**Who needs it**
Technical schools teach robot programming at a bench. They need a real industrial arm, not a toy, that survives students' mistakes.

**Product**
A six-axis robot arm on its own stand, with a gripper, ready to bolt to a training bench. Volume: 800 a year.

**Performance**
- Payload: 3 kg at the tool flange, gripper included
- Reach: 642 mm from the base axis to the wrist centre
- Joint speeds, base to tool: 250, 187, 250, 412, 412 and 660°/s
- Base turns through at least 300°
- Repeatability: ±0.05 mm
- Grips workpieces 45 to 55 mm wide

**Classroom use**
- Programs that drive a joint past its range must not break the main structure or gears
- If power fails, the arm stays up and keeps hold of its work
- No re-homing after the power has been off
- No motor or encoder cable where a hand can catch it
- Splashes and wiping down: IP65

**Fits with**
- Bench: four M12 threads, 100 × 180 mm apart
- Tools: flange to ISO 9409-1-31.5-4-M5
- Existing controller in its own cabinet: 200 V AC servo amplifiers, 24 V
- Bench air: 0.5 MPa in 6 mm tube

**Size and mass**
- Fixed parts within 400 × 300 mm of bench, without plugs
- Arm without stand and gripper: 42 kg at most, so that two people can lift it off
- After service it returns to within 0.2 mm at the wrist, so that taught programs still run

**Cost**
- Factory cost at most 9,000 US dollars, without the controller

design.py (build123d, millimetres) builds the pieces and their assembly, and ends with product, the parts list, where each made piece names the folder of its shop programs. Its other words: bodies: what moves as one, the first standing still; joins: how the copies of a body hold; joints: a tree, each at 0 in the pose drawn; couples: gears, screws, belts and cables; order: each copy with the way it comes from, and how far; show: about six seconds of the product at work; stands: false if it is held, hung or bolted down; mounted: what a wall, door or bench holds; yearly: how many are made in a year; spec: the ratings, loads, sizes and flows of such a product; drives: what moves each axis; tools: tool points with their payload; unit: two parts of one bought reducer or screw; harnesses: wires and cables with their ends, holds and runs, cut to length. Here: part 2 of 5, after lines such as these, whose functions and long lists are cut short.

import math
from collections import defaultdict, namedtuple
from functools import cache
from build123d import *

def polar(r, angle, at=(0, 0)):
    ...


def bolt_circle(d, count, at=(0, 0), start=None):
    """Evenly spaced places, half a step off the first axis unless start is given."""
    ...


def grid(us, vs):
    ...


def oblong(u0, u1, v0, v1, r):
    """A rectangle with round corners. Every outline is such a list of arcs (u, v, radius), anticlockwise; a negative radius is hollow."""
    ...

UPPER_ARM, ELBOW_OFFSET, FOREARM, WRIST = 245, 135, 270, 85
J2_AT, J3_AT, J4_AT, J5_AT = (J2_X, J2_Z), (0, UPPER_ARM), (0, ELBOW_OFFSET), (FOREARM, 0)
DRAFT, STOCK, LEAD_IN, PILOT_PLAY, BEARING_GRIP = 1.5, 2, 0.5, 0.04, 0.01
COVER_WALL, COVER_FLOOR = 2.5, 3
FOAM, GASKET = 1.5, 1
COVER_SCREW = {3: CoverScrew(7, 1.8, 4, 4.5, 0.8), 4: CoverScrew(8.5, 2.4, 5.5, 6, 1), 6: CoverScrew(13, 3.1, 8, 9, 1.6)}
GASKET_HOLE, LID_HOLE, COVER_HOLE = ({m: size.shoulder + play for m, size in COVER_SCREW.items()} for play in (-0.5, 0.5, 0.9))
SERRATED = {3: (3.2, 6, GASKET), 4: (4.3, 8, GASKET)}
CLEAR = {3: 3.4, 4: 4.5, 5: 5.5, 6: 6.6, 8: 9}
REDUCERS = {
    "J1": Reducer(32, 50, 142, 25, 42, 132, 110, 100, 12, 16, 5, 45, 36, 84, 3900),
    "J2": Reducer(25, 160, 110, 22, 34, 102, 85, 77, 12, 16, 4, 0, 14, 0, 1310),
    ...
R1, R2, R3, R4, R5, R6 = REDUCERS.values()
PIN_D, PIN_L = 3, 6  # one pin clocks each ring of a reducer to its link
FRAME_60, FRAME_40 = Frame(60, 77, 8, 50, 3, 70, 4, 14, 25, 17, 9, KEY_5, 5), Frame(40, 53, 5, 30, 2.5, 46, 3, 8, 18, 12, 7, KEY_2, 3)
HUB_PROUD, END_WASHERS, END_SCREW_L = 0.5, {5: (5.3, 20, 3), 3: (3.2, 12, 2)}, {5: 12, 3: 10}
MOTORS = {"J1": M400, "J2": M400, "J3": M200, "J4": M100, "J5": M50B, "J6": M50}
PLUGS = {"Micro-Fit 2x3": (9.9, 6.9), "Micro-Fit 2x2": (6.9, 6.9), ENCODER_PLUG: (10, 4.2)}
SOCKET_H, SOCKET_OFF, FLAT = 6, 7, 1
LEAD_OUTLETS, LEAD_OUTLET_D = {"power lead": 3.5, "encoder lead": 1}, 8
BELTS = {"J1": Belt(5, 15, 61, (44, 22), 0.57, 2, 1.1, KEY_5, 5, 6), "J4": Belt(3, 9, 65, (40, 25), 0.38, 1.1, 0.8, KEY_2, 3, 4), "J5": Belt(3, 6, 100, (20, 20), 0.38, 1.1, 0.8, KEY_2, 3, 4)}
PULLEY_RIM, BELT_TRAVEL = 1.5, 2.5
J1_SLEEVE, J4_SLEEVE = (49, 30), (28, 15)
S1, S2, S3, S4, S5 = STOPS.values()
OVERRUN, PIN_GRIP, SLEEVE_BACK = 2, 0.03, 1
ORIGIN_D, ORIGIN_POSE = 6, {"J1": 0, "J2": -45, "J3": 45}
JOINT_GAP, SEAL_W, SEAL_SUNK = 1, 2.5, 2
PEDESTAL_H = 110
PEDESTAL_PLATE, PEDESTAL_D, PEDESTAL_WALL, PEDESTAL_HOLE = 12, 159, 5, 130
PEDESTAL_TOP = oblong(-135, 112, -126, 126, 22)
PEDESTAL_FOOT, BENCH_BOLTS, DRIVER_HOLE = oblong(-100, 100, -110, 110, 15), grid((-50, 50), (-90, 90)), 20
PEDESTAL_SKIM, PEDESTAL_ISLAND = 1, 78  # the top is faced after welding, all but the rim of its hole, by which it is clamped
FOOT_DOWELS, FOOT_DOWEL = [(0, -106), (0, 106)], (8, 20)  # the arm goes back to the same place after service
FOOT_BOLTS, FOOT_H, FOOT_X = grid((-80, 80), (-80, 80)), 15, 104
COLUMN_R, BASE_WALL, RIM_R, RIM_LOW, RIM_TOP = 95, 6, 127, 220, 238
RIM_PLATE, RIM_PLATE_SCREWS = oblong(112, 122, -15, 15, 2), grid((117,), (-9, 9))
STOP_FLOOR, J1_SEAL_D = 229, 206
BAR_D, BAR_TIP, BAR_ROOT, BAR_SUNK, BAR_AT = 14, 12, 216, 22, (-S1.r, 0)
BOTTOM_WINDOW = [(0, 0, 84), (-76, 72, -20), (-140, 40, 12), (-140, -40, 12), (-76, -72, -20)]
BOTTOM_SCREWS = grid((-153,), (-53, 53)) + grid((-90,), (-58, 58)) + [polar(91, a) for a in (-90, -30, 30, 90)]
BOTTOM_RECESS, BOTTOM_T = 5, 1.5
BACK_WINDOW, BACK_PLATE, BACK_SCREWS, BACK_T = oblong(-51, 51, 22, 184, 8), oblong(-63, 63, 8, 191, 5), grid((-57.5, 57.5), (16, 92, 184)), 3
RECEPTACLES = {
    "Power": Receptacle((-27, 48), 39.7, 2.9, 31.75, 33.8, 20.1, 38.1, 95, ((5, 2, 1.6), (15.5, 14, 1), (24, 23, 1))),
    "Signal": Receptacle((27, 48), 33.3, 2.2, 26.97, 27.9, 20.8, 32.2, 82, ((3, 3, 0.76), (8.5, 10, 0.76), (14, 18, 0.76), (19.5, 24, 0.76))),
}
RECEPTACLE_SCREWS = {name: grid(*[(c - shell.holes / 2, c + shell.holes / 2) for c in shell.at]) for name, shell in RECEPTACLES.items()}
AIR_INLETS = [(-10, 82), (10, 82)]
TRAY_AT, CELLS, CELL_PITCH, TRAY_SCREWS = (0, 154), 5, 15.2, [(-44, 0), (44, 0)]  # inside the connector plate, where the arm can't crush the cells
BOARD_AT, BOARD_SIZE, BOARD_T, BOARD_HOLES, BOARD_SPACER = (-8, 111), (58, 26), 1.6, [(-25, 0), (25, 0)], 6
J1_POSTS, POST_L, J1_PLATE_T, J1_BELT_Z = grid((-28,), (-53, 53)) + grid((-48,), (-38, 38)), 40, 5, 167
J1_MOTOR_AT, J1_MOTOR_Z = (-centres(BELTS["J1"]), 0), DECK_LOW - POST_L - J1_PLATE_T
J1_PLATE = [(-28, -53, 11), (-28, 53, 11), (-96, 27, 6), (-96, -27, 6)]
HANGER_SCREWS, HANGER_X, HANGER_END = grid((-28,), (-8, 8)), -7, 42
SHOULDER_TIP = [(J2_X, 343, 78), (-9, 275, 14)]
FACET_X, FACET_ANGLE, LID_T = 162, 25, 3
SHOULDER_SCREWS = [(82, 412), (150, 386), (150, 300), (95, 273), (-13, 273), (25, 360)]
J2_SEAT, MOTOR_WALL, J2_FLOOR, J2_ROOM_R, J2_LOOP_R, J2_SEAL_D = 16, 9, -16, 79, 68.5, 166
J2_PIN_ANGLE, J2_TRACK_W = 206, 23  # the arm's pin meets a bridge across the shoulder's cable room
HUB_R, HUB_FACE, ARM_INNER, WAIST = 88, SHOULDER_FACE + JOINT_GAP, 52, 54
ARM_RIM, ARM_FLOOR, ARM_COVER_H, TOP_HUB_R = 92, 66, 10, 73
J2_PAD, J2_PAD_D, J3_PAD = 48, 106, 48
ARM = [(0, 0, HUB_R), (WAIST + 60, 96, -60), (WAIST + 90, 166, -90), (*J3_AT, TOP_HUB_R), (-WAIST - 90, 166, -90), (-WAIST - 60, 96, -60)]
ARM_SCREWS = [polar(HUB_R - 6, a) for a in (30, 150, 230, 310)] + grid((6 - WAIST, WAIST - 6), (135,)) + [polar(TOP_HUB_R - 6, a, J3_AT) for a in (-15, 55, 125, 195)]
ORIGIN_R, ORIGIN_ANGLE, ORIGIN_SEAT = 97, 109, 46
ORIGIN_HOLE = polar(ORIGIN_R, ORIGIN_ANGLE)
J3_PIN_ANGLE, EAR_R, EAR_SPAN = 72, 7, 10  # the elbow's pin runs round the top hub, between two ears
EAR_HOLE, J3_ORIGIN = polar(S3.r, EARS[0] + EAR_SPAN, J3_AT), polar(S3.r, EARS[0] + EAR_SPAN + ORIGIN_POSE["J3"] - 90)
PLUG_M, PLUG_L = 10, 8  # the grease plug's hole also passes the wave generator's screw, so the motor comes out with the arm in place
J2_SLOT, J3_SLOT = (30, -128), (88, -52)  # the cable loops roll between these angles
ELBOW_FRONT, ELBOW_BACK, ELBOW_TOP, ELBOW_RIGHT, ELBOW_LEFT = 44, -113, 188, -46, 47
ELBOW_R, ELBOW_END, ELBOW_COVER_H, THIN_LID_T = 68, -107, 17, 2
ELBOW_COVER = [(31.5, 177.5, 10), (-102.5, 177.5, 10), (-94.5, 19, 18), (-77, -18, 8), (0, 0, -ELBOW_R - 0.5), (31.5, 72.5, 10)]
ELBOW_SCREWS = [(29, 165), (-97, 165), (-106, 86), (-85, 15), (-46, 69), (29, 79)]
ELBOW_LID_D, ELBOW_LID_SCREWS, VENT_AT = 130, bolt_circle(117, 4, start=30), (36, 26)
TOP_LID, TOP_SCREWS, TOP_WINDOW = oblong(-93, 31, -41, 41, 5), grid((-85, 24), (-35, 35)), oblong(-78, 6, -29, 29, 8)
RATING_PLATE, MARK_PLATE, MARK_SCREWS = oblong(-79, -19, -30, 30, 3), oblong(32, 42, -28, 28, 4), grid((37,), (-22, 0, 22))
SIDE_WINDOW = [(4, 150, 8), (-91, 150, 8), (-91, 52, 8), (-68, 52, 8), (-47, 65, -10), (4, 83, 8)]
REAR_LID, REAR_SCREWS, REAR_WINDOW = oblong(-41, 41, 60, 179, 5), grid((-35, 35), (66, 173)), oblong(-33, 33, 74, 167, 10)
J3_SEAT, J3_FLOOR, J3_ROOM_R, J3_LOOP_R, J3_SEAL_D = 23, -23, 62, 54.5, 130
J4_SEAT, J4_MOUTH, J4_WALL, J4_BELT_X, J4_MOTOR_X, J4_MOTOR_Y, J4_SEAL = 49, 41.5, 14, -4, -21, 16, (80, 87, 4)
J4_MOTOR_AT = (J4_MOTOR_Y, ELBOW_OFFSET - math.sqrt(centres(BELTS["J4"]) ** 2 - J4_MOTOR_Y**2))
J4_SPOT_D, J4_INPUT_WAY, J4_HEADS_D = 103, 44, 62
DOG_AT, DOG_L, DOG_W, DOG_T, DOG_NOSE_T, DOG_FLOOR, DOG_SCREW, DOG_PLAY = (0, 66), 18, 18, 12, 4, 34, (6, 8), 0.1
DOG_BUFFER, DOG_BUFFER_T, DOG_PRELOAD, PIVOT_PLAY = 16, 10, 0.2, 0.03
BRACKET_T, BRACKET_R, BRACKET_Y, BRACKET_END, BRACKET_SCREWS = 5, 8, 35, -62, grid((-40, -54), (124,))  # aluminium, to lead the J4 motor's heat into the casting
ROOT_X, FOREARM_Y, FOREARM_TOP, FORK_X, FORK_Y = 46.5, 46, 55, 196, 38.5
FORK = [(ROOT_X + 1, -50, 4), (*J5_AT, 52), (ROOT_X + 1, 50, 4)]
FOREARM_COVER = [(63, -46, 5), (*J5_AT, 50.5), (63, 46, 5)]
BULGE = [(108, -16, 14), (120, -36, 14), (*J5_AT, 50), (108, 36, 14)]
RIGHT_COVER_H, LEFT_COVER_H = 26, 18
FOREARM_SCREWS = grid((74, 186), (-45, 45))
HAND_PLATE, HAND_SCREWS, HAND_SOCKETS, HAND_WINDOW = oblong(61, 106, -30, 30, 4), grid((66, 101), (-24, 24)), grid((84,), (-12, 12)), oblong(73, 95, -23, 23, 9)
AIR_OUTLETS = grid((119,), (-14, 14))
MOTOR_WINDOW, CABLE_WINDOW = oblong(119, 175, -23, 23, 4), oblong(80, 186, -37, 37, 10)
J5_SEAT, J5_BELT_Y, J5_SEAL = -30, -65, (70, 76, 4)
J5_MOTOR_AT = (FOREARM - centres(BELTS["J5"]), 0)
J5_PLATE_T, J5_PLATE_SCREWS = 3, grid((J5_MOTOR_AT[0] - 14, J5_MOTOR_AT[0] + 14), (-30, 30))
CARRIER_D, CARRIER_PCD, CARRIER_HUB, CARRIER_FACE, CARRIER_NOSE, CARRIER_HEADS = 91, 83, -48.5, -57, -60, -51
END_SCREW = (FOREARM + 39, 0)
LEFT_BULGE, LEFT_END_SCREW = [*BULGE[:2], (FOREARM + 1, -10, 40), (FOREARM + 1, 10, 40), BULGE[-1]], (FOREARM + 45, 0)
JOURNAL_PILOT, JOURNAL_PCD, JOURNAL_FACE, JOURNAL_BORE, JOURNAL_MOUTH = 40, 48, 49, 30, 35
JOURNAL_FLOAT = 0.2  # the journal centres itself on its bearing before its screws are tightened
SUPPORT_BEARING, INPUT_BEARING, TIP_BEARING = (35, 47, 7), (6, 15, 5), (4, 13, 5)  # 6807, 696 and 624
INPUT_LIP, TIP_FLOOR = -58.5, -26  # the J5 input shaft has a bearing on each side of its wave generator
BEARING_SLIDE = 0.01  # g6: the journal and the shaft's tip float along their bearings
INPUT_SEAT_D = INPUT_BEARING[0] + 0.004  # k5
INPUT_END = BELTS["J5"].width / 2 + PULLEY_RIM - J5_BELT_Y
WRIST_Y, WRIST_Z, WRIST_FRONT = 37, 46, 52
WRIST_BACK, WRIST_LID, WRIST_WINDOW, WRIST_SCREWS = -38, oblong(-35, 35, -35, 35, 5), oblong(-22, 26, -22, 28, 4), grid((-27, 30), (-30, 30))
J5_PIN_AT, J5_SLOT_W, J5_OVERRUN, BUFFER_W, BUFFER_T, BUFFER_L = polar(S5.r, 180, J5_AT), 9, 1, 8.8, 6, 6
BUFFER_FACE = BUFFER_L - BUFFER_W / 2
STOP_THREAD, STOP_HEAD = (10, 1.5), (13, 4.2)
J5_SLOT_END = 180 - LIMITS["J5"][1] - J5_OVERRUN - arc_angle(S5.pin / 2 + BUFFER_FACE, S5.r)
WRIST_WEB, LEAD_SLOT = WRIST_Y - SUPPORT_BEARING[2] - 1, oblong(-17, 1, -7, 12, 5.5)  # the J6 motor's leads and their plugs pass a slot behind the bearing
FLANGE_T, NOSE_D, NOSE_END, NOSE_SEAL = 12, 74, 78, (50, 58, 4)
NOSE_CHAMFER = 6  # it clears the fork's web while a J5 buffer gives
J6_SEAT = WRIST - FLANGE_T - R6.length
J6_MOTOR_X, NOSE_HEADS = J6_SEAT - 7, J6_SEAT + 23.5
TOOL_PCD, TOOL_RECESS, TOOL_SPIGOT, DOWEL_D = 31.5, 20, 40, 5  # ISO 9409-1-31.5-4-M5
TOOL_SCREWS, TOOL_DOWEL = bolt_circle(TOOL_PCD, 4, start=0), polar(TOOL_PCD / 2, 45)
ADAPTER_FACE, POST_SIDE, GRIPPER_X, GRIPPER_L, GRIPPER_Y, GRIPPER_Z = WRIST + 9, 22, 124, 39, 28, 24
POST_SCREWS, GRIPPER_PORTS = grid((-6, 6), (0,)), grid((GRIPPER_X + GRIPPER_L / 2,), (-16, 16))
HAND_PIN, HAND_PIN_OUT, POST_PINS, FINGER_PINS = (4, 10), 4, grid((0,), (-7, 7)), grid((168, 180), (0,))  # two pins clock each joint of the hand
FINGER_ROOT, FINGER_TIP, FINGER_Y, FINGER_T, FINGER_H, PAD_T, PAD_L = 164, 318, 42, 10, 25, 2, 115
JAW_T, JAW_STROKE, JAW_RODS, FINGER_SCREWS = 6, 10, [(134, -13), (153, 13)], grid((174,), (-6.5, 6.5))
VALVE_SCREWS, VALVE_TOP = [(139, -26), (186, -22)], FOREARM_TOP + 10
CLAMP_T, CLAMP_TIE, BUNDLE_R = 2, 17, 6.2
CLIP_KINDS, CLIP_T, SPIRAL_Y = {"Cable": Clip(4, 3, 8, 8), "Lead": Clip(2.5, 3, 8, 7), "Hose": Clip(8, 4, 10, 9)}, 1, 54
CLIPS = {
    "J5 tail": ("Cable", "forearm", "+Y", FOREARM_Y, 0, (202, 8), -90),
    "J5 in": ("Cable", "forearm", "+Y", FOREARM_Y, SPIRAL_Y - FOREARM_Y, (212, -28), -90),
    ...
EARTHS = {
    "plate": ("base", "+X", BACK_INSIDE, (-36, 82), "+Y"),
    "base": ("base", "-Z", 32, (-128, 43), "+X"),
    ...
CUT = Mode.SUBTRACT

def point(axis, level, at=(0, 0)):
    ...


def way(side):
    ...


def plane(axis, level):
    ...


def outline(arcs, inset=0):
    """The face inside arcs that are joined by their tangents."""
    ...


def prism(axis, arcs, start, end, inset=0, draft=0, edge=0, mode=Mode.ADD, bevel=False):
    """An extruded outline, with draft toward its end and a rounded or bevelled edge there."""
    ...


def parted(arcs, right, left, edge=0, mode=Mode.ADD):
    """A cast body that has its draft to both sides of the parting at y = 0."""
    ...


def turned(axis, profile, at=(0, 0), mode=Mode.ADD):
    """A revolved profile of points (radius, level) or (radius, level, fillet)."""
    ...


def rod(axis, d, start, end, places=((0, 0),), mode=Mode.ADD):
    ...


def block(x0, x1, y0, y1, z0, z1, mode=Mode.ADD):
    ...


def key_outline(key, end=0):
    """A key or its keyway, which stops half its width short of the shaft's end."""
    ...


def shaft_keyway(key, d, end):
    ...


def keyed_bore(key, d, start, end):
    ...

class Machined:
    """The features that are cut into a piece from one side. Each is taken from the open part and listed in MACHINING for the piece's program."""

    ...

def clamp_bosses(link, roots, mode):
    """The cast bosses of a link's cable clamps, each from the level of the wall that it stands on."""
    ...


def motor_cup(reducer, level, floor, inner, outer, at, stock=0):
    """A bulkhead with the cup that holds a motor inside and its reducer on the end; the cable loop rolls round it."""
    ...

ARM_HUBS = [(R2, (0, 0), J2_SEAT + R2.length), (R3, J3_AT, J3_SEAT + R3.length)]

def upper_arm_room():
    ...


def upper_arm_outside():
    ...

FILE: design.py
def make_upper_arm():
    with BuildPart() as arm:
        add(upper_arm_outside())
        add(upper_arm_room(), mode=CUT)
        outer = Machined("upper arm", "+Y")
        outer.face("cover face", ARM_RIM, stock=5)
        for reducer, at, _ in ARM_HUBS:
            outer.bore("seat of the screw heads", reducer.spline_d + 2, ARM_FLOOR + STOCK, ARM_FLOOR, [at])
        outer.ream("J3 origin", ORIGIN_D, ARM_RIM, ARM_RIM - J3_PAD, [EAR_HOLE])
        outer.clamp_seats("upper arm")
        outer.earth_seat("upper arm")
        outer.tap("cover screws", 4, ARM_RIM, 7.5, ARM_SCREWS)
        inner = Machined("upper arm", "-Y")
        inner.face("J2 joint face", HUB_FACE, STOCK)
        inner.seal_rebate(J2_SEAL_D, HUB_FACE, 8)
        inner.bore("inside of the spigot", 2 * J2_ROOM_R, HUB_FACE, HUB_FACE + SEAL_SUNK, cored=R2.od)
        inner.stop_hole("J2", HUB_FACE + SEAL_SUNK, polar(S2.r, J2_PIN_ANGLE))
        inner.bore("J2 pad", J2_PAD_D, J2_PAD - STOCK, J2_PAD)
        inner.bore("J3 joint face", 2 * TOP_HUB_R + 2, J3_PAD - STOCK - 1, J3_PAD, [J3_AT])
        for (reducer, at, level), mouth in zip(ARM_HUBS, (J2_PAD, J3_PAD)):
            inner.bore("reducer seat", reducer.spline_d + PILOT_PLAY, mouth, level, [at], fit=True)
            inner.drill("reducer screws", CLEAR[reducer.screw], level, ARM_FLOOR, bolt_circle(reducer.inner_pcd, reducer.inner_count, at))
            inner.pin_hole(reducer.inner_pcd, level, at)
            inner.tap("grease plug", PLUG_M, level, ARM_FLOOR - level, [at], through=True)
        inner.bore("mouth of the origin hole", ORIGIN_D + 3, 37, ORIGIN_SEAT, [ORIGIN_HOLE])
        inner.ream("J2 origin", ORIGIN_D, ORIGIN_SEAT, 7, [ORIGIN_HOLE])
        for name, r, width, angles, mouth, edge, at in (("J2", J2_LOOP_R, 20, J2_SLOT, HUB_FACE, 50, (0, 0)), ("J3", J3_LOOP_R - 0.5, 16, J3_SLOT, J3_PAD, J3_PAD, J3_AT)):
            inner.arc_slot(f"{name} cable slot", r, width, angles, mouth, ARM_FLOOR + 2, at)
            inner.arc_edge(f"edge of the {name} cable slot", r - width / 2, angles, edge, at)
    return arm.part


def elbow_arcs(stock=0):
    top, back = ELBOW_TOP + stock, ELBOW_BACK - stock
    return [(ELBOW_FRONT - 5, top - 5, 5), (back + 10, top - 10, 10), (back + 18, 19, 18), (-66, -27, 15), (ELBOW_FRONT - 8, 0, 8)]


@cache
def elbow_outside():
    end, face, slope = ELBOW_END - STOCK, ELBOW_LEFT + STOCK, math.tan(math.radians(DRAFT))
    with BuildPart() as elbow:
        prism("Y", elbow_arcs(3), 0, ELBOW_RIGHT - STOCK, draft=DRAFT)
        prism("Y", elbow_arcs(3), 0, face, draft=DRAFT, edge=6)
        turned("Y", [(0, end), (ELBOW_R + end * slope, end), (ELBOW_R, 0), (ELBOW_R - face * slope, face), (0, face)])
    return elbow.part


@cache
def elbow_room():
    arcs = [(J4_WALL - 7.5, ELBOW_TOP - 13, 6), (ELBOW_BACK + 13, ELBOW_TOP - 13, 6), (ELBOW_BACK + 19, 20, 12), (-65, -26, 9), (J4_WALL - 7.5, 0, 6)]
    with BuildPart() as room:
        prism("Y", arcs, 0, ELBOW_RIGHT + 8, edge=3)
        prism("Y", arcs, 0, ELBOW_LEFT - 5.5, edge=3)
        turned("Y", [(0, -135), (51, -135), (52, ELBOW_END - STOCK), (52, ELBOW_END + 10), (J3_ROOM_R - 1.5, ELBOW_END + 10, 3), (J3_ROOM_R - 1.5, ELBOW_LEFT + STOCK), (J3_ROOM_R - 2.5, 75), (0, 75)])
        motor_cup(R3, J3_SEAT, J3_FLOOR, 39.5, J3_ROOM_R - 0.5, (0, 0), stock=1.5)
        rod("Y", 22, J3_FLOOR - 9, J3_FLOOR + 5, [polar(60, 135)])  # way for the J3 motor's wires
        prism("Y", SIDE_WINDOW, ELBOW_RIGHT + 12, ELBOW_RIGHT - 22, inset=-0.3, draft=DRAFT)
        prism("Z", TOP_WINDOW, ELBOW_TOP - 12, ELBOW_TOP + 8)
        prism("X", REAR_WINDOW, ELBOW_BACK + 12, ELBOW_BACK - 8)
        turned("X", [(0, 0), (20, 0), (20, 26), (39, 26), (39, ELBOW_FRONT + 25), (0, ELBOW_FRONT + 28)], J4_AT)
        prism("Y", oblong(BRACKET_END - 1, J4_MOTOR_X - 5, 111, 148, 7), ELBOW_LEFT, BRACKET_Y - 1.5, draft=3, mode=CUT)
        prism("Y", [(*J3_ORIGIN, 8)], ELBOW_LEFT, ELBOW_LEFT - 13, draft=3, edge=2, mode=CUT)
        clamp_bosses("elbow", (ELBOW_LEFT, ELBOW_LEFT), CUT)
    return room.part


def make_elbow():
    spline, cored, reach = J4_SEAT - R4.length, J4_INPUT_WAY - 2 * STOCK, DOG_W / 2 + DOG_BUFFER - DOG_PRELOAD
    with BuildPart() as elbow:
        add(elbow_outside())
        add(elbow_room(), mode=CUT)
        top = Machined("elbow", "+Z")
        top.face("top face", ELBOW_TOP, stock=6)
        top.tap("top lid screws", 4, ELBOW_TOP, 8, TOP_SCREWS, through=True)
        top.tap("origin plate screws", 3, ELBOW_TOP, 5.5, MARK_SCREWS)
        right = Machined("elbow", "-Y")
        right.face("lid face", ELBOW_END, STOCK)
        right.face("cover face", ELBOW_RIGHT, STOCK, spare=ELBOW_R)
        right.bore("J3 motor face", 78, J3_SEAT - MOTOR_WALL - STOCK, J3_SEAT - MOTOR_WALL)
        right.pocket("pad of the J4 motor bracket", oblong(BRACKET_END - 5, J4_MOTOR_X, 108, 151, 10.5), BRACKET_Y - STOCK, BRACKET_Y)
        right.clamp_seats("elbow")
        right.tap("lid screws", 4, ELBOW_END, 7.5, ELBOW_LID_SCREWS)
        right.tap("cover screws", 4, ELBOW_RIGHT, 8, ELBOW_SCREWS, through=True)
        right.earth_seat("elbow", spot_face=False)
        right.tap("bracket screws", 5, BRACKET_Y, 8.5, BRACKET_SCREWS)
        left = Machined("elbow", "+Y")
        left.face("joint face", ELBOW_LEFT, STOCK)
        left.bore("mouth of the cable room and end of the cup", 2 * J3_ROOM_R, ELBOW_LEFT, J3_SEAT + 2.5)
        left.groove("track of the cable loop", 2 * J3_LOOP_R, 2 * (J3_ROOM_R - J3_LOOP_R), J3_SEAT + 2.5, J3_SEAT + 2.5 - J3_FLOOR)
        left.bore("J3 reducer seat", R3.od + PILOT_PLAY, J3_SEAT + 2.5, J3_SEAT, fit=True)
        left.motor_seat(FRAME_60, J3_SEAT)
        left.groove("O-ring", R3.spline_d + 7.5, 2, J3_SEAT, 1.2)
        left.seal_rebate(J3_SEAL_D, ELBOW_LEFT, 6)
        left.stop_hole("J3", ELBOW_LEFT, polar(S3.r, J3_PIN_ANGLE))
        left.ream("J3 origin", ORIGIN_D, ELBOW_LEFT, 8, [J3_ORIGIN])
        left.pin_hole(R3.outer_pcd, J3_SEAT, angle=90)
        left.tap("J3 reducer screws", R3.screw, J3_SEAT, 7, bolt_circle(R3.outer_pcd, R3.count))
        front = Machined("elbow", "+X")
        front.bore("room of the J4 reducer", R4.od + 3, ELBOW_FRONT + 1, spline + 1.5, [J4_AT], cored=cored)
        front.bore("spot face", J4_SPOT_D, ELBOW_FRONT + 1, J4_MOUTH, [J4_AT], cored=R4.od)
        front.bore("J4 seal seat", J4_SEAL[1], J4_MOUTH, J4_MOUTH - J4_SEAL[2], [J4_AT], cored=R4.od, fit=True)
        front.bore("J4 reducer seat", R4.spline_d + PILOT_PLAY, spline + 1.5, spline, [J4_AT], cored=cored, fit=True)
        front.bore("way for the J4 input", J4_INPUT_WAY, spline, J4_WALL - 3, [J4_AT], cored=cored)
        front.back_face("seat of the screw heads", J4_HEADS_D, J4_WALL, J4_AT, through=J4_INPUT_WAY)
        front.pin_hole(R4.inner_pcd, spline, J4_AT)
        front.pocket("pocket of the J4 buffers", oblong(-reach, reach, DOG_AT[1] - 3, DOG_AT[1] + DOG_L + 2, 3.2), ELBOW_FRONT + 1, DOG_FLOOR)
        front.bore("room of the dog's foot", DOG_W + 2, ELBOW_FRONT + 1, DOG_FLOOR, [DOG_AT])
        front.tap("pivot of the dog", DOG_SCREW[0], DOG_FLOOR, 12, [DOG_AT])
        front.drill("J4 reducer screws", CLEAR[R4.screw], spline, J4_WALL, bolt_circle(R4.inner_pcd, R4.inner_count, J4_AT))
        back = Machined("elbow", "-X")
        back.face("rear face", ELBOW_BACK)
        back.tap("rear lid screws", 4, ELBOW_BACK, 8, REAR_SCREWS, through=True)
    return elbow.part


@cache
def forearm_outside():
    with BuildPart() as forearm:
        parted(FORK, -FOREARM_Y - STOCK, FOREARM_Y + STOCK)
        parted(oblong(57, FORK_X - 3, 40, FOREARM_TOP + 3, 4), -37, 37)
    return forearm.part


@cache
def forearm_room():
    with BuildPart() as room:
        for end in (7 - FOREARM_Y, FOREARM_Y - 7):
            prism("Y", oblong(J4_SEAT + 11, FORK_X - 5, -48, 47, 8), 0, end, edge=4)
        prism("Y", MOTOR_WINDOW, 10 - FOREARM_Y, -FOREARM_Y - 25, draft=DRAFT)
        prism("Y", CABLE_WINDOW, FOREARM_Y - 10, FOREARM_Y + 25, draft=DRAFT)
        clamp_bosses("forearm", (-FOREARM_Y,), CUT)
        prism("X", [(*polar(S4.r, 90), S4.pin)], J4_SEAT + 8, ROOT_X + S4.sunk + 6, draft=DRAFT, edge=2, mode=CUT)  # boss of the J4 stop pin
    return room.part


@cache
def fork_gap():
    with BuildPart() as gap:
        parted(oblong(FORK_X, FOREARM + 75, -78, 78, 8), -FORK_Y, FORK_Y, edge=3)
    return gap.part


def make_forearm():
    with BuildPart() as forearm:
        add(forearm_outside())
        add(forearm_room(), mode=CUT)
        add(fork_gap(), mode=CUT)
        root = Machined("forearm", "-X")
        root.face("root face", ROOT_X, stock=6)
        root.bore("J4 reducer seat", R4.od + PILOT_PLAY, ROOT_X, J4_SEAT, fit=True)
        root.drill("cable way", 16, J4_SEAT, J4_SEAT + 12, [(0, 0)])
        root.bore("sleeve seat", J4_SLEEVE[0], J4_SEAT, J4_SEAT + 8, cored=16, fit=True)
        root.pin_hole(R4.outer_pcd, J4_SEAT)
        root.stop_hole("J4", ROOT_X, polar(S4.r, 90))
        root.tap("J4 reducer screws", R4.screw, J4_SEAT, 7, bolt_circle(R4.outer_pcd, R4.count))
        left = Machined("forearm", "+Y")
        left.face("left face", FOREARM_Y, STOCK)
        left.lead_in("journal seat", JOURNAL_PILOT, FOREARM_Y, J5_AT)
        left.tap("journal screws", 3, FOREARM_Y, FOREARM_Y - FORK_Y, bolt_circle(JOURNAL_PCD, 4, J5_AT), through=True)
        left.tap("cover screws", 3, FOREARM_Y, 10, FOREARM_SCREWS + [LEFT_END_SCREW], through=True)
        left.clip_threads("forearm", FOREARM_Y - FORK_Y)
        left.earth_seat("forearm", spot_face=False)
        left.tap("J5 stop screw", STOP_THREAD[0], FOREARM_Y, FOREARM_Y - FORK_Y, [J5_PIN_AT], through=True, pitch=STOP_THREAD[1])
        left.clamp_seats("forearm")
        right = Machined("forearm", "-Y")
        right.face("right face", -FOREARM_Y, STOCK)
        right.bore("carrier seat", J5_SEAL[1], -FOREARM_Y, 1 - FORK_Y, [J5_AT], fit=True)
        right.bore("journal seat, in line with it", JOURNAL_PILOT, FORK_Y, FOREARM_Y + 0.5, [J5_AT], fit=True)
        right.tap("carrier screws", 3, -FOREARM_Y, FOREARM_Y - FORK_Y, bolt_circle(CARRIER_PCD, 6, J5_AT), through=True)
        right.tap("cover screws", 3, -FOREARM_Y, 10, FOREARM_SCREWS, through=True)
        right.tap("motor plate screws", 4, -FOREARM_Y, 7, J5_PLATE_SCREWS, through=True)
        top = Machined("forearm", "+Z")
        top.face("top pad", FOREARM_TOP)
        top.pocket("window of the hand sockets", HAND_WINDOW, FOREARM_TOP, 46)
        top.tap("hand plate and valve screws", 3, FOREARM_TOP, 10, HAND_SCREWS + VALVE_SCREWS, through=True)
        top.clip_threads("forearm", 8)
        top.tap("air outlets", 12, FOREARM_TOP, 8, AIR_OUTLETS, through=True)
    return forearm.part


@cache
def wrist_outside():
    back, front = WRIST_BACK - 3, WRIST_FRONT + 3
    with BuildPart() as wrist:
        parted([(front - 6, 6 - WRIST_Z, 6), (front - 6, WRIST_Z - 6, 6), (back + 18, WRIST_Z - 18, 18), (back + 18, 18 - WRIST_Z, 18)], -WRIST_Y - STOCK, WRIST_Y + STOCK, edge=4)
    return wrist.part


@cache
def wrist_room():
    with BuildPart() as room:
        for end in (J5_SEAT + 8, WRIST_WEB - 3):
            prism("Y", oblong(WRIST_BACK + 7, J6_MOTOR_X - 1.5, 5 - WRIST_Z, WRIST_Z - 5, 10), 0, end, edge=2)
        prism("X", WRIST_WINDOW, WRIST_BACK + 12, WRIST_BACK - 8)
        x, z = CLIPS["J5 out"][5]
        prism("Y", [(x, z - 4, 7), (x, 6 - WRIST_Z, 9)], WRIST_WEB, WRIST_WEB - 7, draft=DRAFT, edge=1.5, mode=CUT)  # rib under the clip's post
    return room.part

def make_wrist_housing():
    with BuildPart() as wrist:
        add(wrist_outside())
        add(wrist_room(), mode=CUT)
        front = Machined("wrist housing", "+X")
        front.face("front face", WRIST_FRONT, stock=6)
        front.bore("J6 reducer seat", R6.od + PILOT_PLAY, WRIST_FRONT, J6_SEAT, fit=True)
        front.motor_seat(FRAME_40, J6_SEAT)
        front.groove("O-ring", R6.spline_d + 5.5, 2, J6_SEAT, 1.2)
        front.pin_hole(R6.outer_pcd, J6_SEAT, angle=90)
        front.tap("J6 reducer screws", R6.screw, J6_SEAT, 8.5, bolt_circle(R6.outer_pcd, R6.count), through=True)
        back = Machined("wrist housing", "-X")
        back.face("lid face", WRIST_BACK)
        back.pocket("J6 motor face", oblong(-21.5, 21.5, -21.5, 21.5, 8.5), J6_MOTOR_X - STOCK, J6_MOTOR_X)
        back.tap("lid screws", 3, WRIST_BACK, 6, WRIST_SCREWS)
        right = Machined("wrist housing", "-Y")
        right.face("right face", -WRIST_Y, STOCK)
        right.bore("J5 reducer seat", R5.od + PILOT_PLAY, -WRIST_Y, J5_SEAT, fit=True)
        right.groove("O-ring", R5.spline_d + 5.5, 2, J5_SEAT, 1.2)
        right.bore("seat of the tip bearing", TIP_BEARING[1] - BEARING_GRIP, J5_SEAT, TIP_FLOOR, fit=True)
        right.bore("relief for its inner ring", 9, TIP_FLOOR, TIP_FLOOR + 0.5)
        right.pin_hole(R5.outer_pcd, J5_SEAT)
        right.tap("J5 reducer screws", R5.screw, J5_SEAT, 8, bolt_circle(R5.outer_pcd, R5.count), through=True)
        left = Machined("wrist housing", "+Y")
        left.face("left face", WRIST_Y, STOCK)
        left.bore("relief for the bearing", SUPPORT_BEARING[1] - 3, WRIST_Y, WRIST_WEB)
        left.bore("bearing seat", SUPPORT_BEARING[1] - BEARING_GRIP, WRIST_Y, WRIST_Y - SUPPORT_BEARING[2], cored=SUPPORT_BEARING[1] - 3, fit=True)
        left.pocket("slot for the J6 leads", LEAD_SLOT, WRIST_WEB, WRIST_WEB - 4)
        left.clip_threads("wrist", 7)
        left.arc_slot("track of the stop", S5.r, J5_SLOT_W, (J5_SLOT_END, 360 - J5_SLOT_END), WRIST_Y, WRIST_Y - BUFFER_T)
    return wrist.part


# ---------------------------------------------------------------- moulded covers
Cover = namedtuple("Cover", "side arcs rim height draft edge screw wells flange bevel barrel", defaults=(False, 0))
COVERS = {
    "upper arm": Cover("+Y", ARM, ARM_RIM + GASKET, ARM_COVER_H, 3, 6, 4, [(at, 0) for at in ARM_SCREWS], None),
    "elbow": Cover("-Y", ELBOW_COVER, ELBOW_RIGHT - GASKET, ELBOW_COVER_H, 3, 8, 4, [(at, 0) for at in ELBOW_SCREWS], None, barrel=ELBOW_R),
    "belt": Cover("-Y", BULGE, -FOREARM_Y - GASKET, RIGHT_COVER_H, 9, 8, 3, [(at, 0) for at in FOREARM_SCREWS] + [(END_SCREW, -CARRIER_FACE - FOREARM_Y)], FOREARM_COVER, bevel=True),
    "cable": Cover("+Y", LEFT_BULGE, FOREARM_Y + GASKET, LEFT_COVER_H, 9, 7, 3, [(at, 0) for at in FOREARM_SCREWS + [LEFT_END_SCREW]], FOREARM_COVER),
}


def screw_wells(cover, wall):
    """Wells for the screw heads, or with wall the towers round them. One near the edge is open to the side."""
    axis, out, face = cover.side[1], sum(way(cover.side)), outline(cover.arcs)
    for at, lift in cover.wells:
        if face.is_inside((*at, 0)):
            gap, edge, _ = face.outer_wire().distance_to_with_closest_points(Vector(*at))
            top, floor = cover.height + 1, (lift or -2) if wall else lift + COVER_FLOOR
            r = COVER_SCREW[cover.screw].head / 2 + 0.4 + wall + (top - lift) * math.tan(math.radians(DRAFT))
            beyond = Vector(*at) + (edge - Vector(*at)).normalized() * 14
            prism(axis, [(*at, r)] + [(beyond.X, beyond.Y, r)] * (gap < 7 or lift > 0), cover.rim + out * top, cover.rim + out * floor, draft=DRAFT, mode=CUT)


def blend(cover, inset, profile):
    """The collar by which a cover flows into the barrel that it lies against; profile: points (off the barrel, off the cover's top)."""
    axis, out = cover.side[1], sum(way(cover.side))
    top = cover.rim + out * cover.height
    with BuildPart(mode=Mode.PRIVATE) as collar:
        turned(axis, [(cover.barrel + r, top + out * h, *radius) for r, h, *radius in profile])
        prism(axis, cover.arcs, cover.rim - out * (inset > 0), top + out * 12, inset, cover.draft, mode=Mode.INTERSECT)
    add(collar.part)


@cache
def cover_outside(name):
    cover = COVERS[name]
    axis, out = cover.side[1], sum(way(cover.side))
    with BuildPart() as shell:
        prism(axis, cover.arcs, cover.rim, cover.rim + out * cover.height, 0, cover.draft, cover.edge, bevel=cover.bevel)
        if cover.barrel:
            blend(cover, 0, [(0, -10), (16, -10), (14, 0), (4.5, 0, 8), (4, 9), (0, 9)])
        screw_wells(cover, 0)
        if cover.flange:
            prism(axis, cover.flange, cover.rim, cover.rim + out * COVER_FLOOR, draft=DRAFT)
        rod(axis, COVER_HOLE[cover.screw], cover.rim, cover.rim + out * cover.height, [at for at, _ in cover.wells], CUT)
    return shell.part


@cache
def cover_inside(name):
    cover = COVERS[name]
    out = sum(way(cover.side))
    with BuildPart() as room:
        prism(cover.side[1], cover.arcs, cover.rim - out, cover.rim + out * (cover.height - COVER_WALL), COVER_WALL - 0.1, cover.draft, cover.edge - COVER_WALL / (1 + cover.bevel), bevel=cover.bevel)
        if cover.barrel:
            blend(cover, COVER_WALL - 0.1, [(0, -10), (13, -10), (11.5, -COVER_WALL), (8, -1.5), (5.5, 0.5), (0, 0.5)])
        screw_wells(cover, 2)
    return room.part


def moulded_cover(name):
    with BuildPart() as cover:
        add(cover_outside(name))
        add(cover_inside(name), mode=CUT)
    return cover.part


def make_upper_arm_cover():
    return moulded_cover("upper arm")


def make_elbow_cover():
    return moulded_cover("elbow")


def make_belt_cover():
    return moulded_cover("belt")


def make_cable_cover():
    return moulded_cover("cable")


# ---------------------------------------------------------------- lids, plates and gaskets, flat on z = 0
def moved(places, at):
    return [(u + at[0], v + at[1]) for u, v in places]


def slots(m, places):
    return [[(u - BELT_TRAVEL, v, CLEAR[m] / 2), (u + BELT_TRAVEL, v, CLEAR[m] / 2)] for u, v in places]


def plate(arcs, thickness, holes=(), windows=(), inset=0, limit=None):
    """holes: pairs of a diameter and its places; limit: the u at which the outline is cut off."""
    with BuildPart() as sheet:
        prism("Z", arcs, 0, thickness, inset)
        for window in windows:
            prism("Z", window, 0, thickness, mode=CUT)
        for d, places in holes:
            rod("Z", d, 0, thickness, places, CUT)
        if limit:
            split(bisect_by=Plane.YZ.offset(limit), keep=Keep.BOTTOM)
    return sheet.part


def gasket(arcs, m, screws, window, band=0, inset=0, limit=None):
    """Closed-cell nitrile foam at its free thickness, open inside window less band, with an eye that hugs each screw"""
    with BuildPart() as opening:
        prism("Z", window, 0, FOAM, band)
        rod("Z", GASKET_HOLE[m] + 6.4, 0, FOAM, screws, CUT)
    with BuildPart() as seal:
        add(plate(arcs, FOAM, [(GASKET_HOLE[m], screws)], inset=inset, limit=limit))
        add(opening.part, mode=CUT)
    return seal.part


def lid_holes(m, screws):
    return [(CLEAR[m], screws[:1]), (LID_HOLE[m], screws[1:])]


def lid_gasket(arcs, m, screws, window, **sizes):
    """A metal lid's gasket, whose first eye takes the serrated washer."""
    with BuildPart() as seal:
        add(gasket(arcs, m, screws, window, **sizes))
        rod("Z", SERRATED[m][1], 0, FOAM, screws[:1], CUT)
    return seal.part


PLATE_THREADS = {
    "connector plate": [(3, sum(RECEPTACLE_SCREWS.values(), []) + moved(TRAY_SCREWS, TRAY_AT) + moved(BOARD_HOLES, BOARD_AT)), (4, [EARTHS["plate"][3]]), (12, AIR_INLETS)],
    "hand plate": [(12, HAND_SOCKETS)],
    "j1 motor plate": [(4, bolt_circle(FRAME_60.pcd, 4, J1_MOTOR_AT) + HANGER_SCREWS)],
    "j5 motor plate": [(3, bolt_circle(FRAME_40.pcd, 4, J5_MOTOR_AT))],
}


def pedestal_top_blank():
    return plate(PEDESTAL_TOP, PEDESTAL_PLATE, [(PEDESTAL_HOLE, [(0, 0)]), (DRIVER_HOLE, BENCH_BOLTS)])


def make_pedestal_top():
    level = PEDESTAL_PLATE - PEDESTAL_SKIM
    with BuildPart() as pedestal:
        add(pedestal_top_blank())
        Machined("pedestal top", "+Z").face("seat of the arm", level, PEDESTAL_SKIM, spare=PEDESTAL_ISLAND)
        jig = Machined("pedestal jig", "+Z")
        jig.ream("foot dowels", FOOT_DOWEL[0] - PIN_GRIP, level, level + 1, FOOT_DOWELS)
        jig.tap("foot bolts", 8, level, level, FOOT_BOLTS, through=True)
    return pedestal.part


def make_pedestal_foot():
    return plate(PEDESTAL_FOOT, PEDESTAL_PLATE, [(PEDESTAL_HOLE, [(0, 0)]), (13.5, BENCH_BOLTS)])


def make_pedestal_tube():
    with BuildPart() as tube:
        rod("Z", PEDESTAL_D, 0, PEDESTAL_H - 2 * PEDESTAL_PLATE + PEDESTAL_SKIM)
        rod("Z", PEDESTAL_D - 2 * PEDESTAL_WALL, 0, PEDESTAL_H, mode=CUT)
    return tube.part


def make_bottom_plate():
    return plate(BOTTOM_WINDOW, BOTTOM_T, lid_holes(4, BOTTOM_SCREWS), inset=-12.5)


def make_bottom_gasket():
    return lid_gasket(BOTTOM_WINDOW, 4, BOTTOM_SCREWS, BOTTOM_WINDOW, inset=-12.5)


def make_connector_plate():
    return plate(BACK_PLATE, BACK_T, [(LID_HOLE[4], BACK_SCREWS), *[(shell.cutout, [shell.at]) for shell in RECEPTACLES.values()], *PLATE_THREADS["connector plate"]])


def make_connector_gasket():
    return gasket(BACK_PLATE, 4, BACK_SCREWS, BACK_WINDOW)


def make_shoulder_lid():
    return plate(SHOULDER_TIP, LID_T, lid_holes(4, SHOULDER_SCREWS), limit=FACET_X)


def make_shoulder_gasket():
    return lid_gasket(SHOULDER_TIP, 4, SHOULDER_SCREWS, SHOULDER_TIP, band=16, limit=FACET_X)


def make_elbow_lid():
    return plate([(0, 0, ELBOW_LID_D / 2)], LID_T, [*lid_holes(4, ELBOW_LID_SCREWS), (6, [VENT_AT])])


def make_elbow_lid_gasket():
    return lid_gasket([(0, 0, ELBOW_LID_D / 2)], 4, ELBOW_LID_SCREWS, [(0, 0, 52)])


def make_top_lid():
    return plate(TOP_LID, THIN_LID_T, lid_holes(4, TOP_SCREWS))


def make_top_gasket():
    return lid_gasket(TOP_LID, 4, TOP_SCREWS, TOP_WINDOW)


def make_rating_plate():
    return plate(RATING_PLATE, THIN_LID_T)


def make_origin_plate():
    return plate(MARK_PLATE, THIN_LID_T, [(CLEAR[3], MARK_SCREWS)])


def make_rim_plate():
    return plate(RIM_PLATE, THIN_LID_T, [(CLEAR[3], RIM_PLATE_SCREWS)])


def make_rear_lid():
    return plate(REAR_LID, THIN_LID_T, lid_holes(4, REAR_SCREWS))


def make_rear_gasket():
    return lid_gasket(REAR_LID, 4, REAR_SCREWS, REAR_WINDOW)


def make_upper_arm_gasket():
    return gasket(ARM, 4, ARM_SCREWS, ARM, band=5)


def make_elbow_cover_gasket():
    return gasket(ELBOW_COVER, 4, ELBOW_SCREWS, SIDE_WINDOW)


def make_belt_cover_gasket():
    return gasket(FOREARM_COVER, 3, FOREARM_SCREWS, BULGE, band=3.5)


def make_carrier_gasket():
    """Seals the belt cover's front screw, which stands on the J5 carrier"""
    return plate([(0, 0, 5)], FOAM, [(GASKET_HOLE[3], [(0, 0)])])


def make_cable_cover_gasket():
    return gasket(FOREARM_COVER, 3, FOREARM_SCREWS + [LEFT_END_SCREW], LEFT_BULGE, band=3.5)


def make_hand_plate():
    return plate(HAND_PLATE, LID_T, [*lid_holes(3, HAND_SCREWS), *PLATE_THREADS["hand plate"]])


def make_hand_gasket():
    return lid_gasket(HAND_PLATE, 3, HAND_SCREWS, HAND_WINDOW)


def make_wrist_lid():
    return plate(WRIST_LID, THIN_LID_T, lid_holes(3, WRIST_SCREWS))


def make_wrist_gasket():
    return lid_gasket(WRIST_LID, 3, WRIST_SCREWS, WRIST_WINDOW)


def make_j1_motor_plate():
    return plate(J1_PLATE, J1_PLATE_T, [(FRAME_60.pilot + 0.3, [J1_MOTOR_AT]), *PLATE_THREADS["j1 motor plate"]], slots(6, J1_POSTS))


def make_j5_motor_plate():
    x = J5_MOTOR_AT[0]
    return plate(oblong(x - 24, x + 24, -36, 36, 4), J5_PLATE_T, [(FRAME_40.pilot + 0.3, [J5_MOTOR_AT]), *PLATE_THREADS["j5 motor plate"]], slots(4, J5_PLATE_SCREWS))


def make_finger_pad():
    return plate(oblong(FINGER_TIP - PAD_L, FINGER_TIP, -FINGER_H / 2, FINGER_H / 2, 4), PAD_T)


@cache
def make_j5_buffer():
    """Its round back lies in the slot's end, and its flat face, toward +y, meets the pin"""
    with BuildPart() as buffer:
        with BuildSketch():
            SlotCenterPoint((0, BUFFER_FACE), (0, 0), BUFFER_W)
            split(bisect_by=plane("Y", BUFFER_FACE))
        extrude(amount=BUFFER_T)
    return buffer.part


@cache
def make_cable_clamp():
    """A tongue with a barbed end, to which the harness is tied"""
    with BuildPart() as clamp:
        prism("Z", [(0, 0, 5.5), (CLAMP_TIE + 3, 0, 3.5)], 0, CLAMP_T)
        prism("Z", oblong(CLAMP_TIE + 3.5, CLAMP_TIE + 7, -5, 5, 1), 0, CLAMP_T)
        rod("Z", CLEAR[5], 0, CLAMP_T, mode=CUT)
    return clamp.part


def bent_corner(axis, at, signs, thickness, radius, start, end):
    """A square bend with that inside radius about at, in the quarter that signs give."""
    outer = radius + thickness
    with BuildPart(mode=Mode.PRIVATE) as bend:
        with BuildSketch(plane(axis, start)):
            with Locations(at):
                Circle(outer)
                Circle(radius, mode=CUT)
            with Locations((at[0] + signs[0] * outer / 2, at[1] + signs[1] * outer / 2)):
                Rectangle(outer, outer, mode=Mode.INTERSECT)
        extrude(amount=end - start, dir=point(axis, 1))
    add(bend.part)


def make_j1_cable_hanger():
    """Holds the harness on the waist axis, at the bottom of the base"""
    x, z = HANGER_X - 2 * CLAMP_T, J1_MOTOR_Z - 2 * CLAMP_T
    with BuildPart() as hanger:
        block(-35, x, -14, 14, J1_MOTOR_Z - CLAMP_T, J1_MOTOR_Z)
        bent_corner("Y", (x, z), (1, 1), CLAMP_T, CLAMP_T, -14, 14)
        block(HANGER_X - CLAMP_T, HANGER_X, -14, 14, HANGER_END, z)
        for y in (-14, 14):
            prism("X", oblong(y - 10, y + 10, HANGER_END + 4, HANGER_END + 16, 2), HANGER_X - CLAMP_T, HANGER_X, mode=CUT)
        rod("Z", CLEAR[4], z, J1_MOTOR_Z, HANGER_SCREWS, CUT)
    return hanger.part


def make_j4_motor_bracket():
    (y, z), face, low, high = J4_MOTOR_AT, J4_MOTOR_X + BRACKET_T, 113, 135
    bend = (J4_MOTOR_X - BRACKET_R, BRACKET_Y - BRACKET_T - BRACKET_R)
    with BuildPart() as bracket:
        prism("X", oblong(y - 21, y + 21, z - 20.5, z + 20.5, 3), J4_MOTOR_X, face)
        neck = [(y - 18, z), (bend[1], z), (bend[1], high), (y - 3, high), (y - 3, low + 13), (y - 18, low)]
        extrude(plane("X", J4_MOTOR_X).location * Face(Wire.make_polygon(neck)), amount=BRACKET_T)
        bent_corner("Z", bend, (1, 1), BRACKET_T, BRACKET_R, low, high)
        block(BRACKET_END, bend[0], BRACKET_Y - BRACKET_T, BRACKET_Y, low, high)
        rod("X", FRAME_40.pilot + 0.3, J4_MOTOR_X, face, [J4_MOTOR_AT], CUT)
        rod("X", FRAME_40.screw, J4_MOTOR_X, face, bolt_circle(FRAME_40.pcd, 4, J4_MOTOR_AT), CUT)
        for u, v in BRACKET_SCREWS:
            prism("Y", [(u, v - BELT_TRAVEL, CLEAR[5] / 2), (u, v + BELT_TRAVEL, CLEAR[5] / 2)], bend[1], BRACKET_Y, mode=CUT)
    return bracket.part


def make_battery_board():
    w, h = BOARD_SIZE
    return plate(oblong(-w / 2, w / 2, -h / 2, h / 2, 1), BOARD_T, [(3.2, BOARD_HOLES)])


# ---------------------------------------------------------------- turned and milled pieces
# Each has its first level, then its outside and its bore as steps (diameter, level at which it ends, and the chamfer there if it is a large one), all along z.
Steps = namedtuple("Steps", "start outside bore")
PRESS, SLIP, EDGE = 0.08, 0.03, 0.3
TURNED = {
    "j1 sleeve": Steps(-10, [(J1_SLEEVE[0] + PRESS, 0), (R1.bore - 2, R1.shaft_end + 3)], [(J1_SLEEVE[1], R1.shaft_end + 3)]),
    "j4 sleeve": Steps(-8, [(J4_SLEEVE[0] + PRESS, 0), (R4.bore - 1, R4.shaft_end + 3)], [(J4_SLEEVE[1], R4.shaft_end + 3)]),
    "j1 stop bar": Steps(-BAR_SUNK, [(BAR_D - SLIP, STOP_FLOOR - BAR_ROOT), (BAR_TIP, RIM_TOP - BAR_ROOT)], []),
    "j5 carrier": Steps(FOREARM_Y - 3, [(J5_SEAL[1] - SLIP, FOREARM_Y), (CARRIER_D, -CARRIER_FACE), (20, -CARRIER_NOSE)], [(R5.od + 2, -CARRIER_HUB), (12, -CARRIER_NOSE)]),
    "j5 input shaft": Steps(-TIP_FLOOR, [(TIP_BEARING[0] - BEARING_SLIDE, 33), (INPUT_BEARING[0] + BEARING_GRIP, R5.shaft_end - J5_SEAT), (8, -INPUT_LIP - INPUT_BEARING[2]), (INPUT_SEAT_D, INPUT_END)], []),
    "j5 journal": Steps(WRIST_Y - SUPPORT_BEARING[2], [(SUPPORT_BEARING[0] - BEARING_SLIDE, FORK_Y), (JOURNAL_PILOT - JOURNAL_FLOAT, FOREARM_Y), (56, JOURNAL_FACE)], [(JOURNAL_BORE, FORK_Y + 3), (JOURNAL_MOUTH, JOURNAL_FACE)]),
    "wrist nose": Steps(WRIST_FRONT + 0.3, [(NOSE_D, NOSE_END, NOSE_CHAMFER)], [(R6.od + PILOT_PLAY, J6_SEAT + R6.ring), (NOSE_SEAL[1], J6_SEAT + R6.ring + NOSE_SEAL[2]), (55, NOSE_END)]),
    "tool flange": Steps(WRIST - FLANGE_T - 1.2, [(54, WRIST - 6), (TOOL_SPIGOT, WRIST)], []),
    "gripper adapter": Steps(WRIST - 4, [(TOOL_RECESS - SLIP, WRIST), (48, ADAPTER_FACE)], []),
}


def contour(start, steps, sign):
    """Points (radius, level) along an outside (sign 1) or a bore (-1), with a chamfer on each edge that stands out."""
    points = []
    for k, (d, end, *large) in enumerate(steps):
        bevel = max([EDGE, *large])
        free = [not 0 <= n < len(steps) or sign * (d - steps[n][0]) > 0 for n in (k - 1, k + 1)]
        points += [(d / 2 - sign * EDGE, start), (d / 2, start + EDGE)] if free[0] else [(d / 2, start)]
        points += [(d / 2, end - bevel), (d / 2 - sign * bevel, end)] if free[1] else [(d / 2, end)]
        start = end
    return points


def lathe_blank(name):
    start, outside, bore = TURNED[name]
    turned("Z", contour(start, outside, 1) + (contour(start, bore, -1) or [(0, start), (0, outside[-1][1])])[::-1])


def make_j1_sleeve():
    with BuildPart() as sleeve:
        lathe_blank("j1 sleeve")
    return sleeve.part


def make_j4_sleeve():
    with BuildPart() as sleeve:
        lathe_blank("j4 sleeve")
    return sleeve.part


def make_j1_stop_bar():
    with BuildPart() as bar:
        lathe_blank("j1 stop bar")
    return bar.part


def make_j5_carrier():
    """Holds the J5 circular spline to the fork, and the input shaft's fixed bearing against a lip"""
    spline, hub = R5.length - J5_SEAT, -CARRIER_HUB
    with BuildPart() as carrier:
        lathe_blank("j5 carrier")
        inner = Machined("j5 carrier", "-Z")
        inner.groove("room of the screw heads", (R5.od + 2 + 20) / 2, (R5.od + 2 - 20) / 2, hub, spline - 2 - hub)
        inner.groove("J5 reducer seat", (R5.spline_d + PILOT_PLAY + 20) / 2, (R5.spline_d + PILOT_PLAY - 20) / 2, spline - 2, 2)
        inner.bore("bearing seat, in line with it", INPUT_BEARING[1] - BEARING_GRIP, hub, -INPUT_LIP, fit=True)
        inner.ream("reducer pin", PIN_D, spline, 1 - CARRIER_FACE - spline, [polar(R5.inner_pcd / 2, 0)])
        outer = Machined("j5 carrier", "+Z")
        outer.drill("carrier screws", CLEAR[3], -CARRIER_FACE, FOREARM_Y, bolt_circle(CARRIER_PCD, 6))
        outer.drill("reducer screws", CLEAR[3], -CARRIER_FACE, spline, bolt_circle(R5.inner_pcd, R5.inner_count))
        outer.bore("counterbores", 6, -CARRIER_FACE, -CARRIER_HEADS, bolt_circle(CARRIER_PCD, 6))
        outer.tap("cover screw", 3, -CARRIER_FACE, 8, [(END_SCREW[0] - FOREARM, 0)])
    return carrier.part


def make_j5_input_shaft():
    (tip, cam, _, end), r, key = [level for _, level in TURNED["j5 input shaft"].outside], INPUT_BEARING[0] / 2, BELTS["J5"].key
    with BuildPart() as shaft:
        lathe_blank("j5 input shaft")
        side = Machined("j5 input shaft", "+X")
        side.pocket("flat for the wave generator", oblong(-7, 7, tip - 3, cam - 4, 2.5), r + 1, r - FLAT)
        side.keyway("keyway for the pulley", key_outline(key, end), r, r - key.shaft_depth)
    return shaft.part


def make_j5_journal():
    with BuildPart() as journal:
        lathe_blank("j5 journal")
        outer = Machined("j5 journal", "+Z")
        outer.drill("journal screws", CLEAR[3], JOURNAL_FACE, FOREARM_Y, bolt_circle(JOURNAL_PCD, 4))
        outer.bore("scallop for the stop screw", STOP_HEAD[0] + 2, JOURNAL_FACE, FOREARM_Y - 0.5, [polar(S5.r, 180)])
    return journal.part


def make_wrist_nose():
    with BuildPart() as nose:
        lathe_blank("wrist nose")
        front = Machined("wrist nose", "+Z")
        front.drill("reducer screws", CLEAR[3], NOSE_END, J6_SEAT + R6.ring, bolt_circle(R6.outer_pcd, R6.count))
        front.bore("counterbores", 6, NOSE_END, NOSE_HEADS, bolt_circle(R6.outer_pcd, R6.count))
    return nose.part


def make_tool_flange():
    """ISO 9409-1-31.5-4-M5"""
    back = WRIST - FLANGE_T
    with BuildPart() as flange:
        lathe_blank("tool flange")
        rear = Machined("tool flange", "-Z")
        rear.bore("J6 reducer seat", R6.spline_d + PILOT_PLAY, TURNED["tool flange"].start, back, fit=True)
        rear.pin_hole(R6.inner_pcd, back)
        front = Machined("tool flange", "+Z")
        front.bore("centring recess H7", TOOL_RECESS, WRIST, WRIST - 6, fit=True)
        front.bore("counterbores", 6, WRIST, back + 3, bolt_circle(R6.inner_pcd, R6.inner_count))
        front.drill("reducer screws", CLEAR[3], back + 3, back, bolt_circle(R6.inner_pcd, R6.inner_count))
        front.tap("tool screws", 5, WRIST, 8.5, TOOL_SCREWS)
        front.ream("dowel hole H7", DOWEL_D, WRIST, 5, [TOOL_DOWEL])
    return flange.part


def make_gripper_adapter():
    with BuildPart() as adapter:
        lathe_blank("gripper adapter")
        front = Machined("gripper adapter", "+Z")
        front.drill("tool screws", CLEAR[5], ADAPTER_FACE, WRIST, TOOL_SCREWS)
        front.drill("dowel hole", DOWEL_D + 0.1, ADAPTER_FACE, WRIST, [TOOL_DOWEL])
        front.ream("post pins", HAND_PIN[0], ADAPTER_FACE, HAND_PIN_OUT + 0.5, POST_PINS)
        front.tap("gripper screws", 4, ADAPTER_FACE, 9, POST_SCREWS)
    return adapter.part


def make_gripper_post():
    with BuildPart() as post:
        block(-POST_SIDE / 2, POST_SIDE / 2, -POST_SIDE / 2, POST_SIDE / 2, ADAPTER_FACE, GRIPPER_X)
        rear, front = Machined("gripper post", "-Z"), Machined("gripper post", "+Z")
        for side, level in ((rear, ADAPTER_FACE), (front, GRIPPER_X)):
            side.face("end", level, 1)
            side.ream("pins", HAND_PIN[0] - PIN_GRIP, level, HAND_PIN[1] - HAND_PIN_OUT, POST_PINS)
        front.drill("gripper screws", CLEAR[4], GRIPPER_X, ADAPTER_FACE, POST_SCREWS)
        Machined("gripper post", "-Y").tap("screw of the hose clip", CLIP_KINDS["Hose"].screw, -POST_SIDE / 2, 9, [CLIPS["hand"][5][::-1]])
    return post.part


def make_j4_stop_dog():
    """It swings about z. Its nose is stepped, to reach over the J4 seal into the way of the forearm's pin"""
    arcs, (m, grip) = [(0, v, DOG_W / 2) for v in (0, DOG_L)], DOG_SCREW
    with BuildPart() as dog:
        prism("Z", arcs, 0, DOG_T)
        front = Machined("j4 stop dog", "+Z")
        front.face("front face", DOG_T, 1)
        front.note("contour", "outline", arcs=arcs, top=DOG_T, floor=-0.5)
        front.ream("pivot", COVER_SCREW[m].shoulder, DOG_T, DOG_T + 0.5, [(0, 0)])
        front.bore("counterbore", COVER_SCREW[m].head + 1, DOG_T, grip - DOG_PLAY)
        back = Machined("j4 stop dog", "-Z")
        back.face("back face", 0, 5)
        back.pocket("step under the nose", oblong(-DOG_W, DOG_W, DOG_L - 1, DOG_L + DOG_W, 6.5), 0, DOG_T - DOG_NOSE_T)
    return dog.part


FINGER = oblong(FINGER_ROOT, FINGER_TIP, -FINGER_H / 2, FINGER_H / 2, 4)

@cache
def make_finger():
    with BuildPart() as finger:
        prism("Z", FINGER, 0, FINGER_T)
        top = Machined("finger", "+Z")
        top.face("outer face", FINGER_T, 1)
        top.note("contour", "outline", arcs=FINGER, top=FINGER_T, floor=-0.5)
        top.ream("jaw pins", HAND_PIN[0] - PIN_GRIP, FINGER_T, FINGER_T + 0.5, FINGER_PINS)
        top.tap("jaw screws", 4, FINGER_T, FINGER_T, FINGER_SCREWS, through=True)
        Machined("finger", "-Z").face("inner face", 0, 5)
    return finger.part


# ---------------------------------------------------------------- bought units
def cup_radius(reducer):
    """The pitch radius of the teeth: the size is their circle in tenths of an inch."""
    return round(reducer.size * 1.27, 1)


def flexspline(unit):
    """The flexible hat, with the outer ring of the crossed roller bearing."""
    cup, race, mid = cup_radius(unit), unit.spline_d / 2 + 0.05, unit.ring / 2 + 1
    with BuildPart() as hat:
        turned("Z", [(unit.spline_d / 2, 0), (unit.od / 2 - 0.5, 0), (unit.od / 2, 0.5), (unit.od / 2, unit.ring - 0.5), (unit.od / 2 - 0.5, unit.ring), (race, unit.ring), (race, mid + 2.5), (race + 2.5, mid), (race, mid - 2.5),
                     (race, 2.5), (cup, 2.5), (cup, unit.length - 1), (cup - 0.6, unit.length - 1), (cup - 0.6, 1.5), (unit.spline_d / 2, 1.5)])
        if unit.shaft:  # end shield with the input's first bearing
            turned("Z", [(unit.shaft / 2 + 0.03, 0.3), (race + 1, 0.3), (race + 1, 2), (unit.shaft / 2 + 6, 2), (unit.shaft / 2 + 6, 9), (unit.shaft / 2 + 0.03, 9)])
        rod("Z", unit.screw + 0.5, 0, unit.ring, bolt_circle(unit.outer_pcd, unit.count), CUT)
        rod("Z", PIN_D + PILOT_PLAY, 0, PIN_L, [(unit.outer_pcd / 2, 0)], CUT)
    return hat.part


def circular_spline(unit):
    """The rigid toothed ring, with the inner ring of the crossed roller bearing."""
    cup, r, mid, teeth = cup_radius(unit), unit.spline_d / 2, unit.ring / 2 + 1, unit.length - 0.45 * unit.size
    with BuildPart() as ring:
        turned("Z", [(cup + 1, 3), (r, 3), (r, mid - 2.5), (r + 2.5, mid), (r, mid + 2.5), (r, unit.length - 0.3), (r - 0.3, unit.length), (cup + 0.1, unit.length), (cup + 0.1, teeth), (cup + 1, teeth)])
        if unit.shaft:  # end shield with the input's second bearing
            boss, bore = unit.shaft / 2 + 7.5, unit.shaft / 2 + 0.03
            turned("Z", [(bore, unit.length - 0.7), (cup + 1, unit.length - 0.7), (cup + 1, unit.length), (boss, unit.length), (boss, unit.length + 8), (bore, unit.length + 8)])
        rod("Z", unit.screw, unit.length - 3 * unit.screw, unit.length, bolt_circle(unit.inner_pcd, unit.inner_count), CUT)
        rod("Z", PIN_D + PILOT_PLAY, unit.length - PIN_L, unit.length, [(unit.inner_pcd / 2, 0)], CUT)
    return ring.part


def wave_generator(axis):
    """The cam in its thin ball bearing: on a hollow shaft, on J5's hub with a flat, or on a keyed hub that stands on the motor shaft's shoulder."""
    unit, frame = REDUCERS[axis], MOTORS[axis].frame
    cam, low, top = cup_radius(unit) - 0.65, unit.length - 0.45 * unit.size, unit.length - 1.5
    with BuildPart() as wave:
        turned("Z", [(0, low), (cam, low), (cam, top), (cam - 1.2, top), (cam - 1.2, top - 1), (0.82 * cam, top - 1), (0.82 * cam, top), (0, top)])
        if unit.shaft:
            rod("Z", unit.shaft, 1, unit.shaft_end)
            rod("Z", unit.bore, 0, unit.shaft_end, mode=CUT)
            shaft_keyway(BELTS[axis].key, unit.shaft, unit.shaft_end)
        elif axis in BELTS:
            rod("Z", 26, 4, top)
            rod("Z", 22, unit.shaft_end, top, mode=CUT)
            rod("Z", unit.bore, 0, top, mode=CUT)
            block(unit.bore / 2 - FLAT, unit.bore / 2 + 1, -4, 4, 4, unit.shaft_end - 4.5)
        else:
            washer = END_WASHERS[frame.end_screw][1]
            rod("Z", washer + 10, 0, top)
            rod("Z", washer + 1, frame.shaft_l + HUB_PROUD - frame.shoulder_h, top, mode=CUT)
            keyed_bore(frame.key, unit.bore, 0, top)
    return wave.part


def socket(plug, side, z):
    if plug in LEAD_OUTLETS:
        return rod("X", LEAD_OUTLET_D, side / 2 - 1, side / 2 + LEAD_OUTLETS[plug], [(0, z)])
    w, h = PLUGS[plug]
    block(side / 2 - 1, side / 2 + SOCKET_H, -w / 2 - 1, w / 2 + 1, z - h / 2 - 1, z + h / 2 + 1)
    block(side / 2, side / 2 + SOCKET_H, -w / 2 - 0.1, w / 2 + 0.1, z - h / 2 - 0.1, z + h / 2 + 0.1, CUT)


def socket_levels(motor):
    """Where the power socket and the encoder socket lie along a motor."""
    return SOCKET_OFF - motor.stator - motor.brake, SOCKET_OFF + 2 - motor.stator - motor.brake - motor.encoder


def motor_section(frame, start, end):
    """A length of the square frame, with its corners relieved for the screws."""
    half, relief = frame.side / 2, frame.pcd / 8**0.5 - frame.screw - 0.3
    block(-half, half, -half, half, start, end)
    for u, v in grid((-1, 1), (-1, 1)):
        block(u * relief, u * half, v * relief, v * half, start, end, CUT)
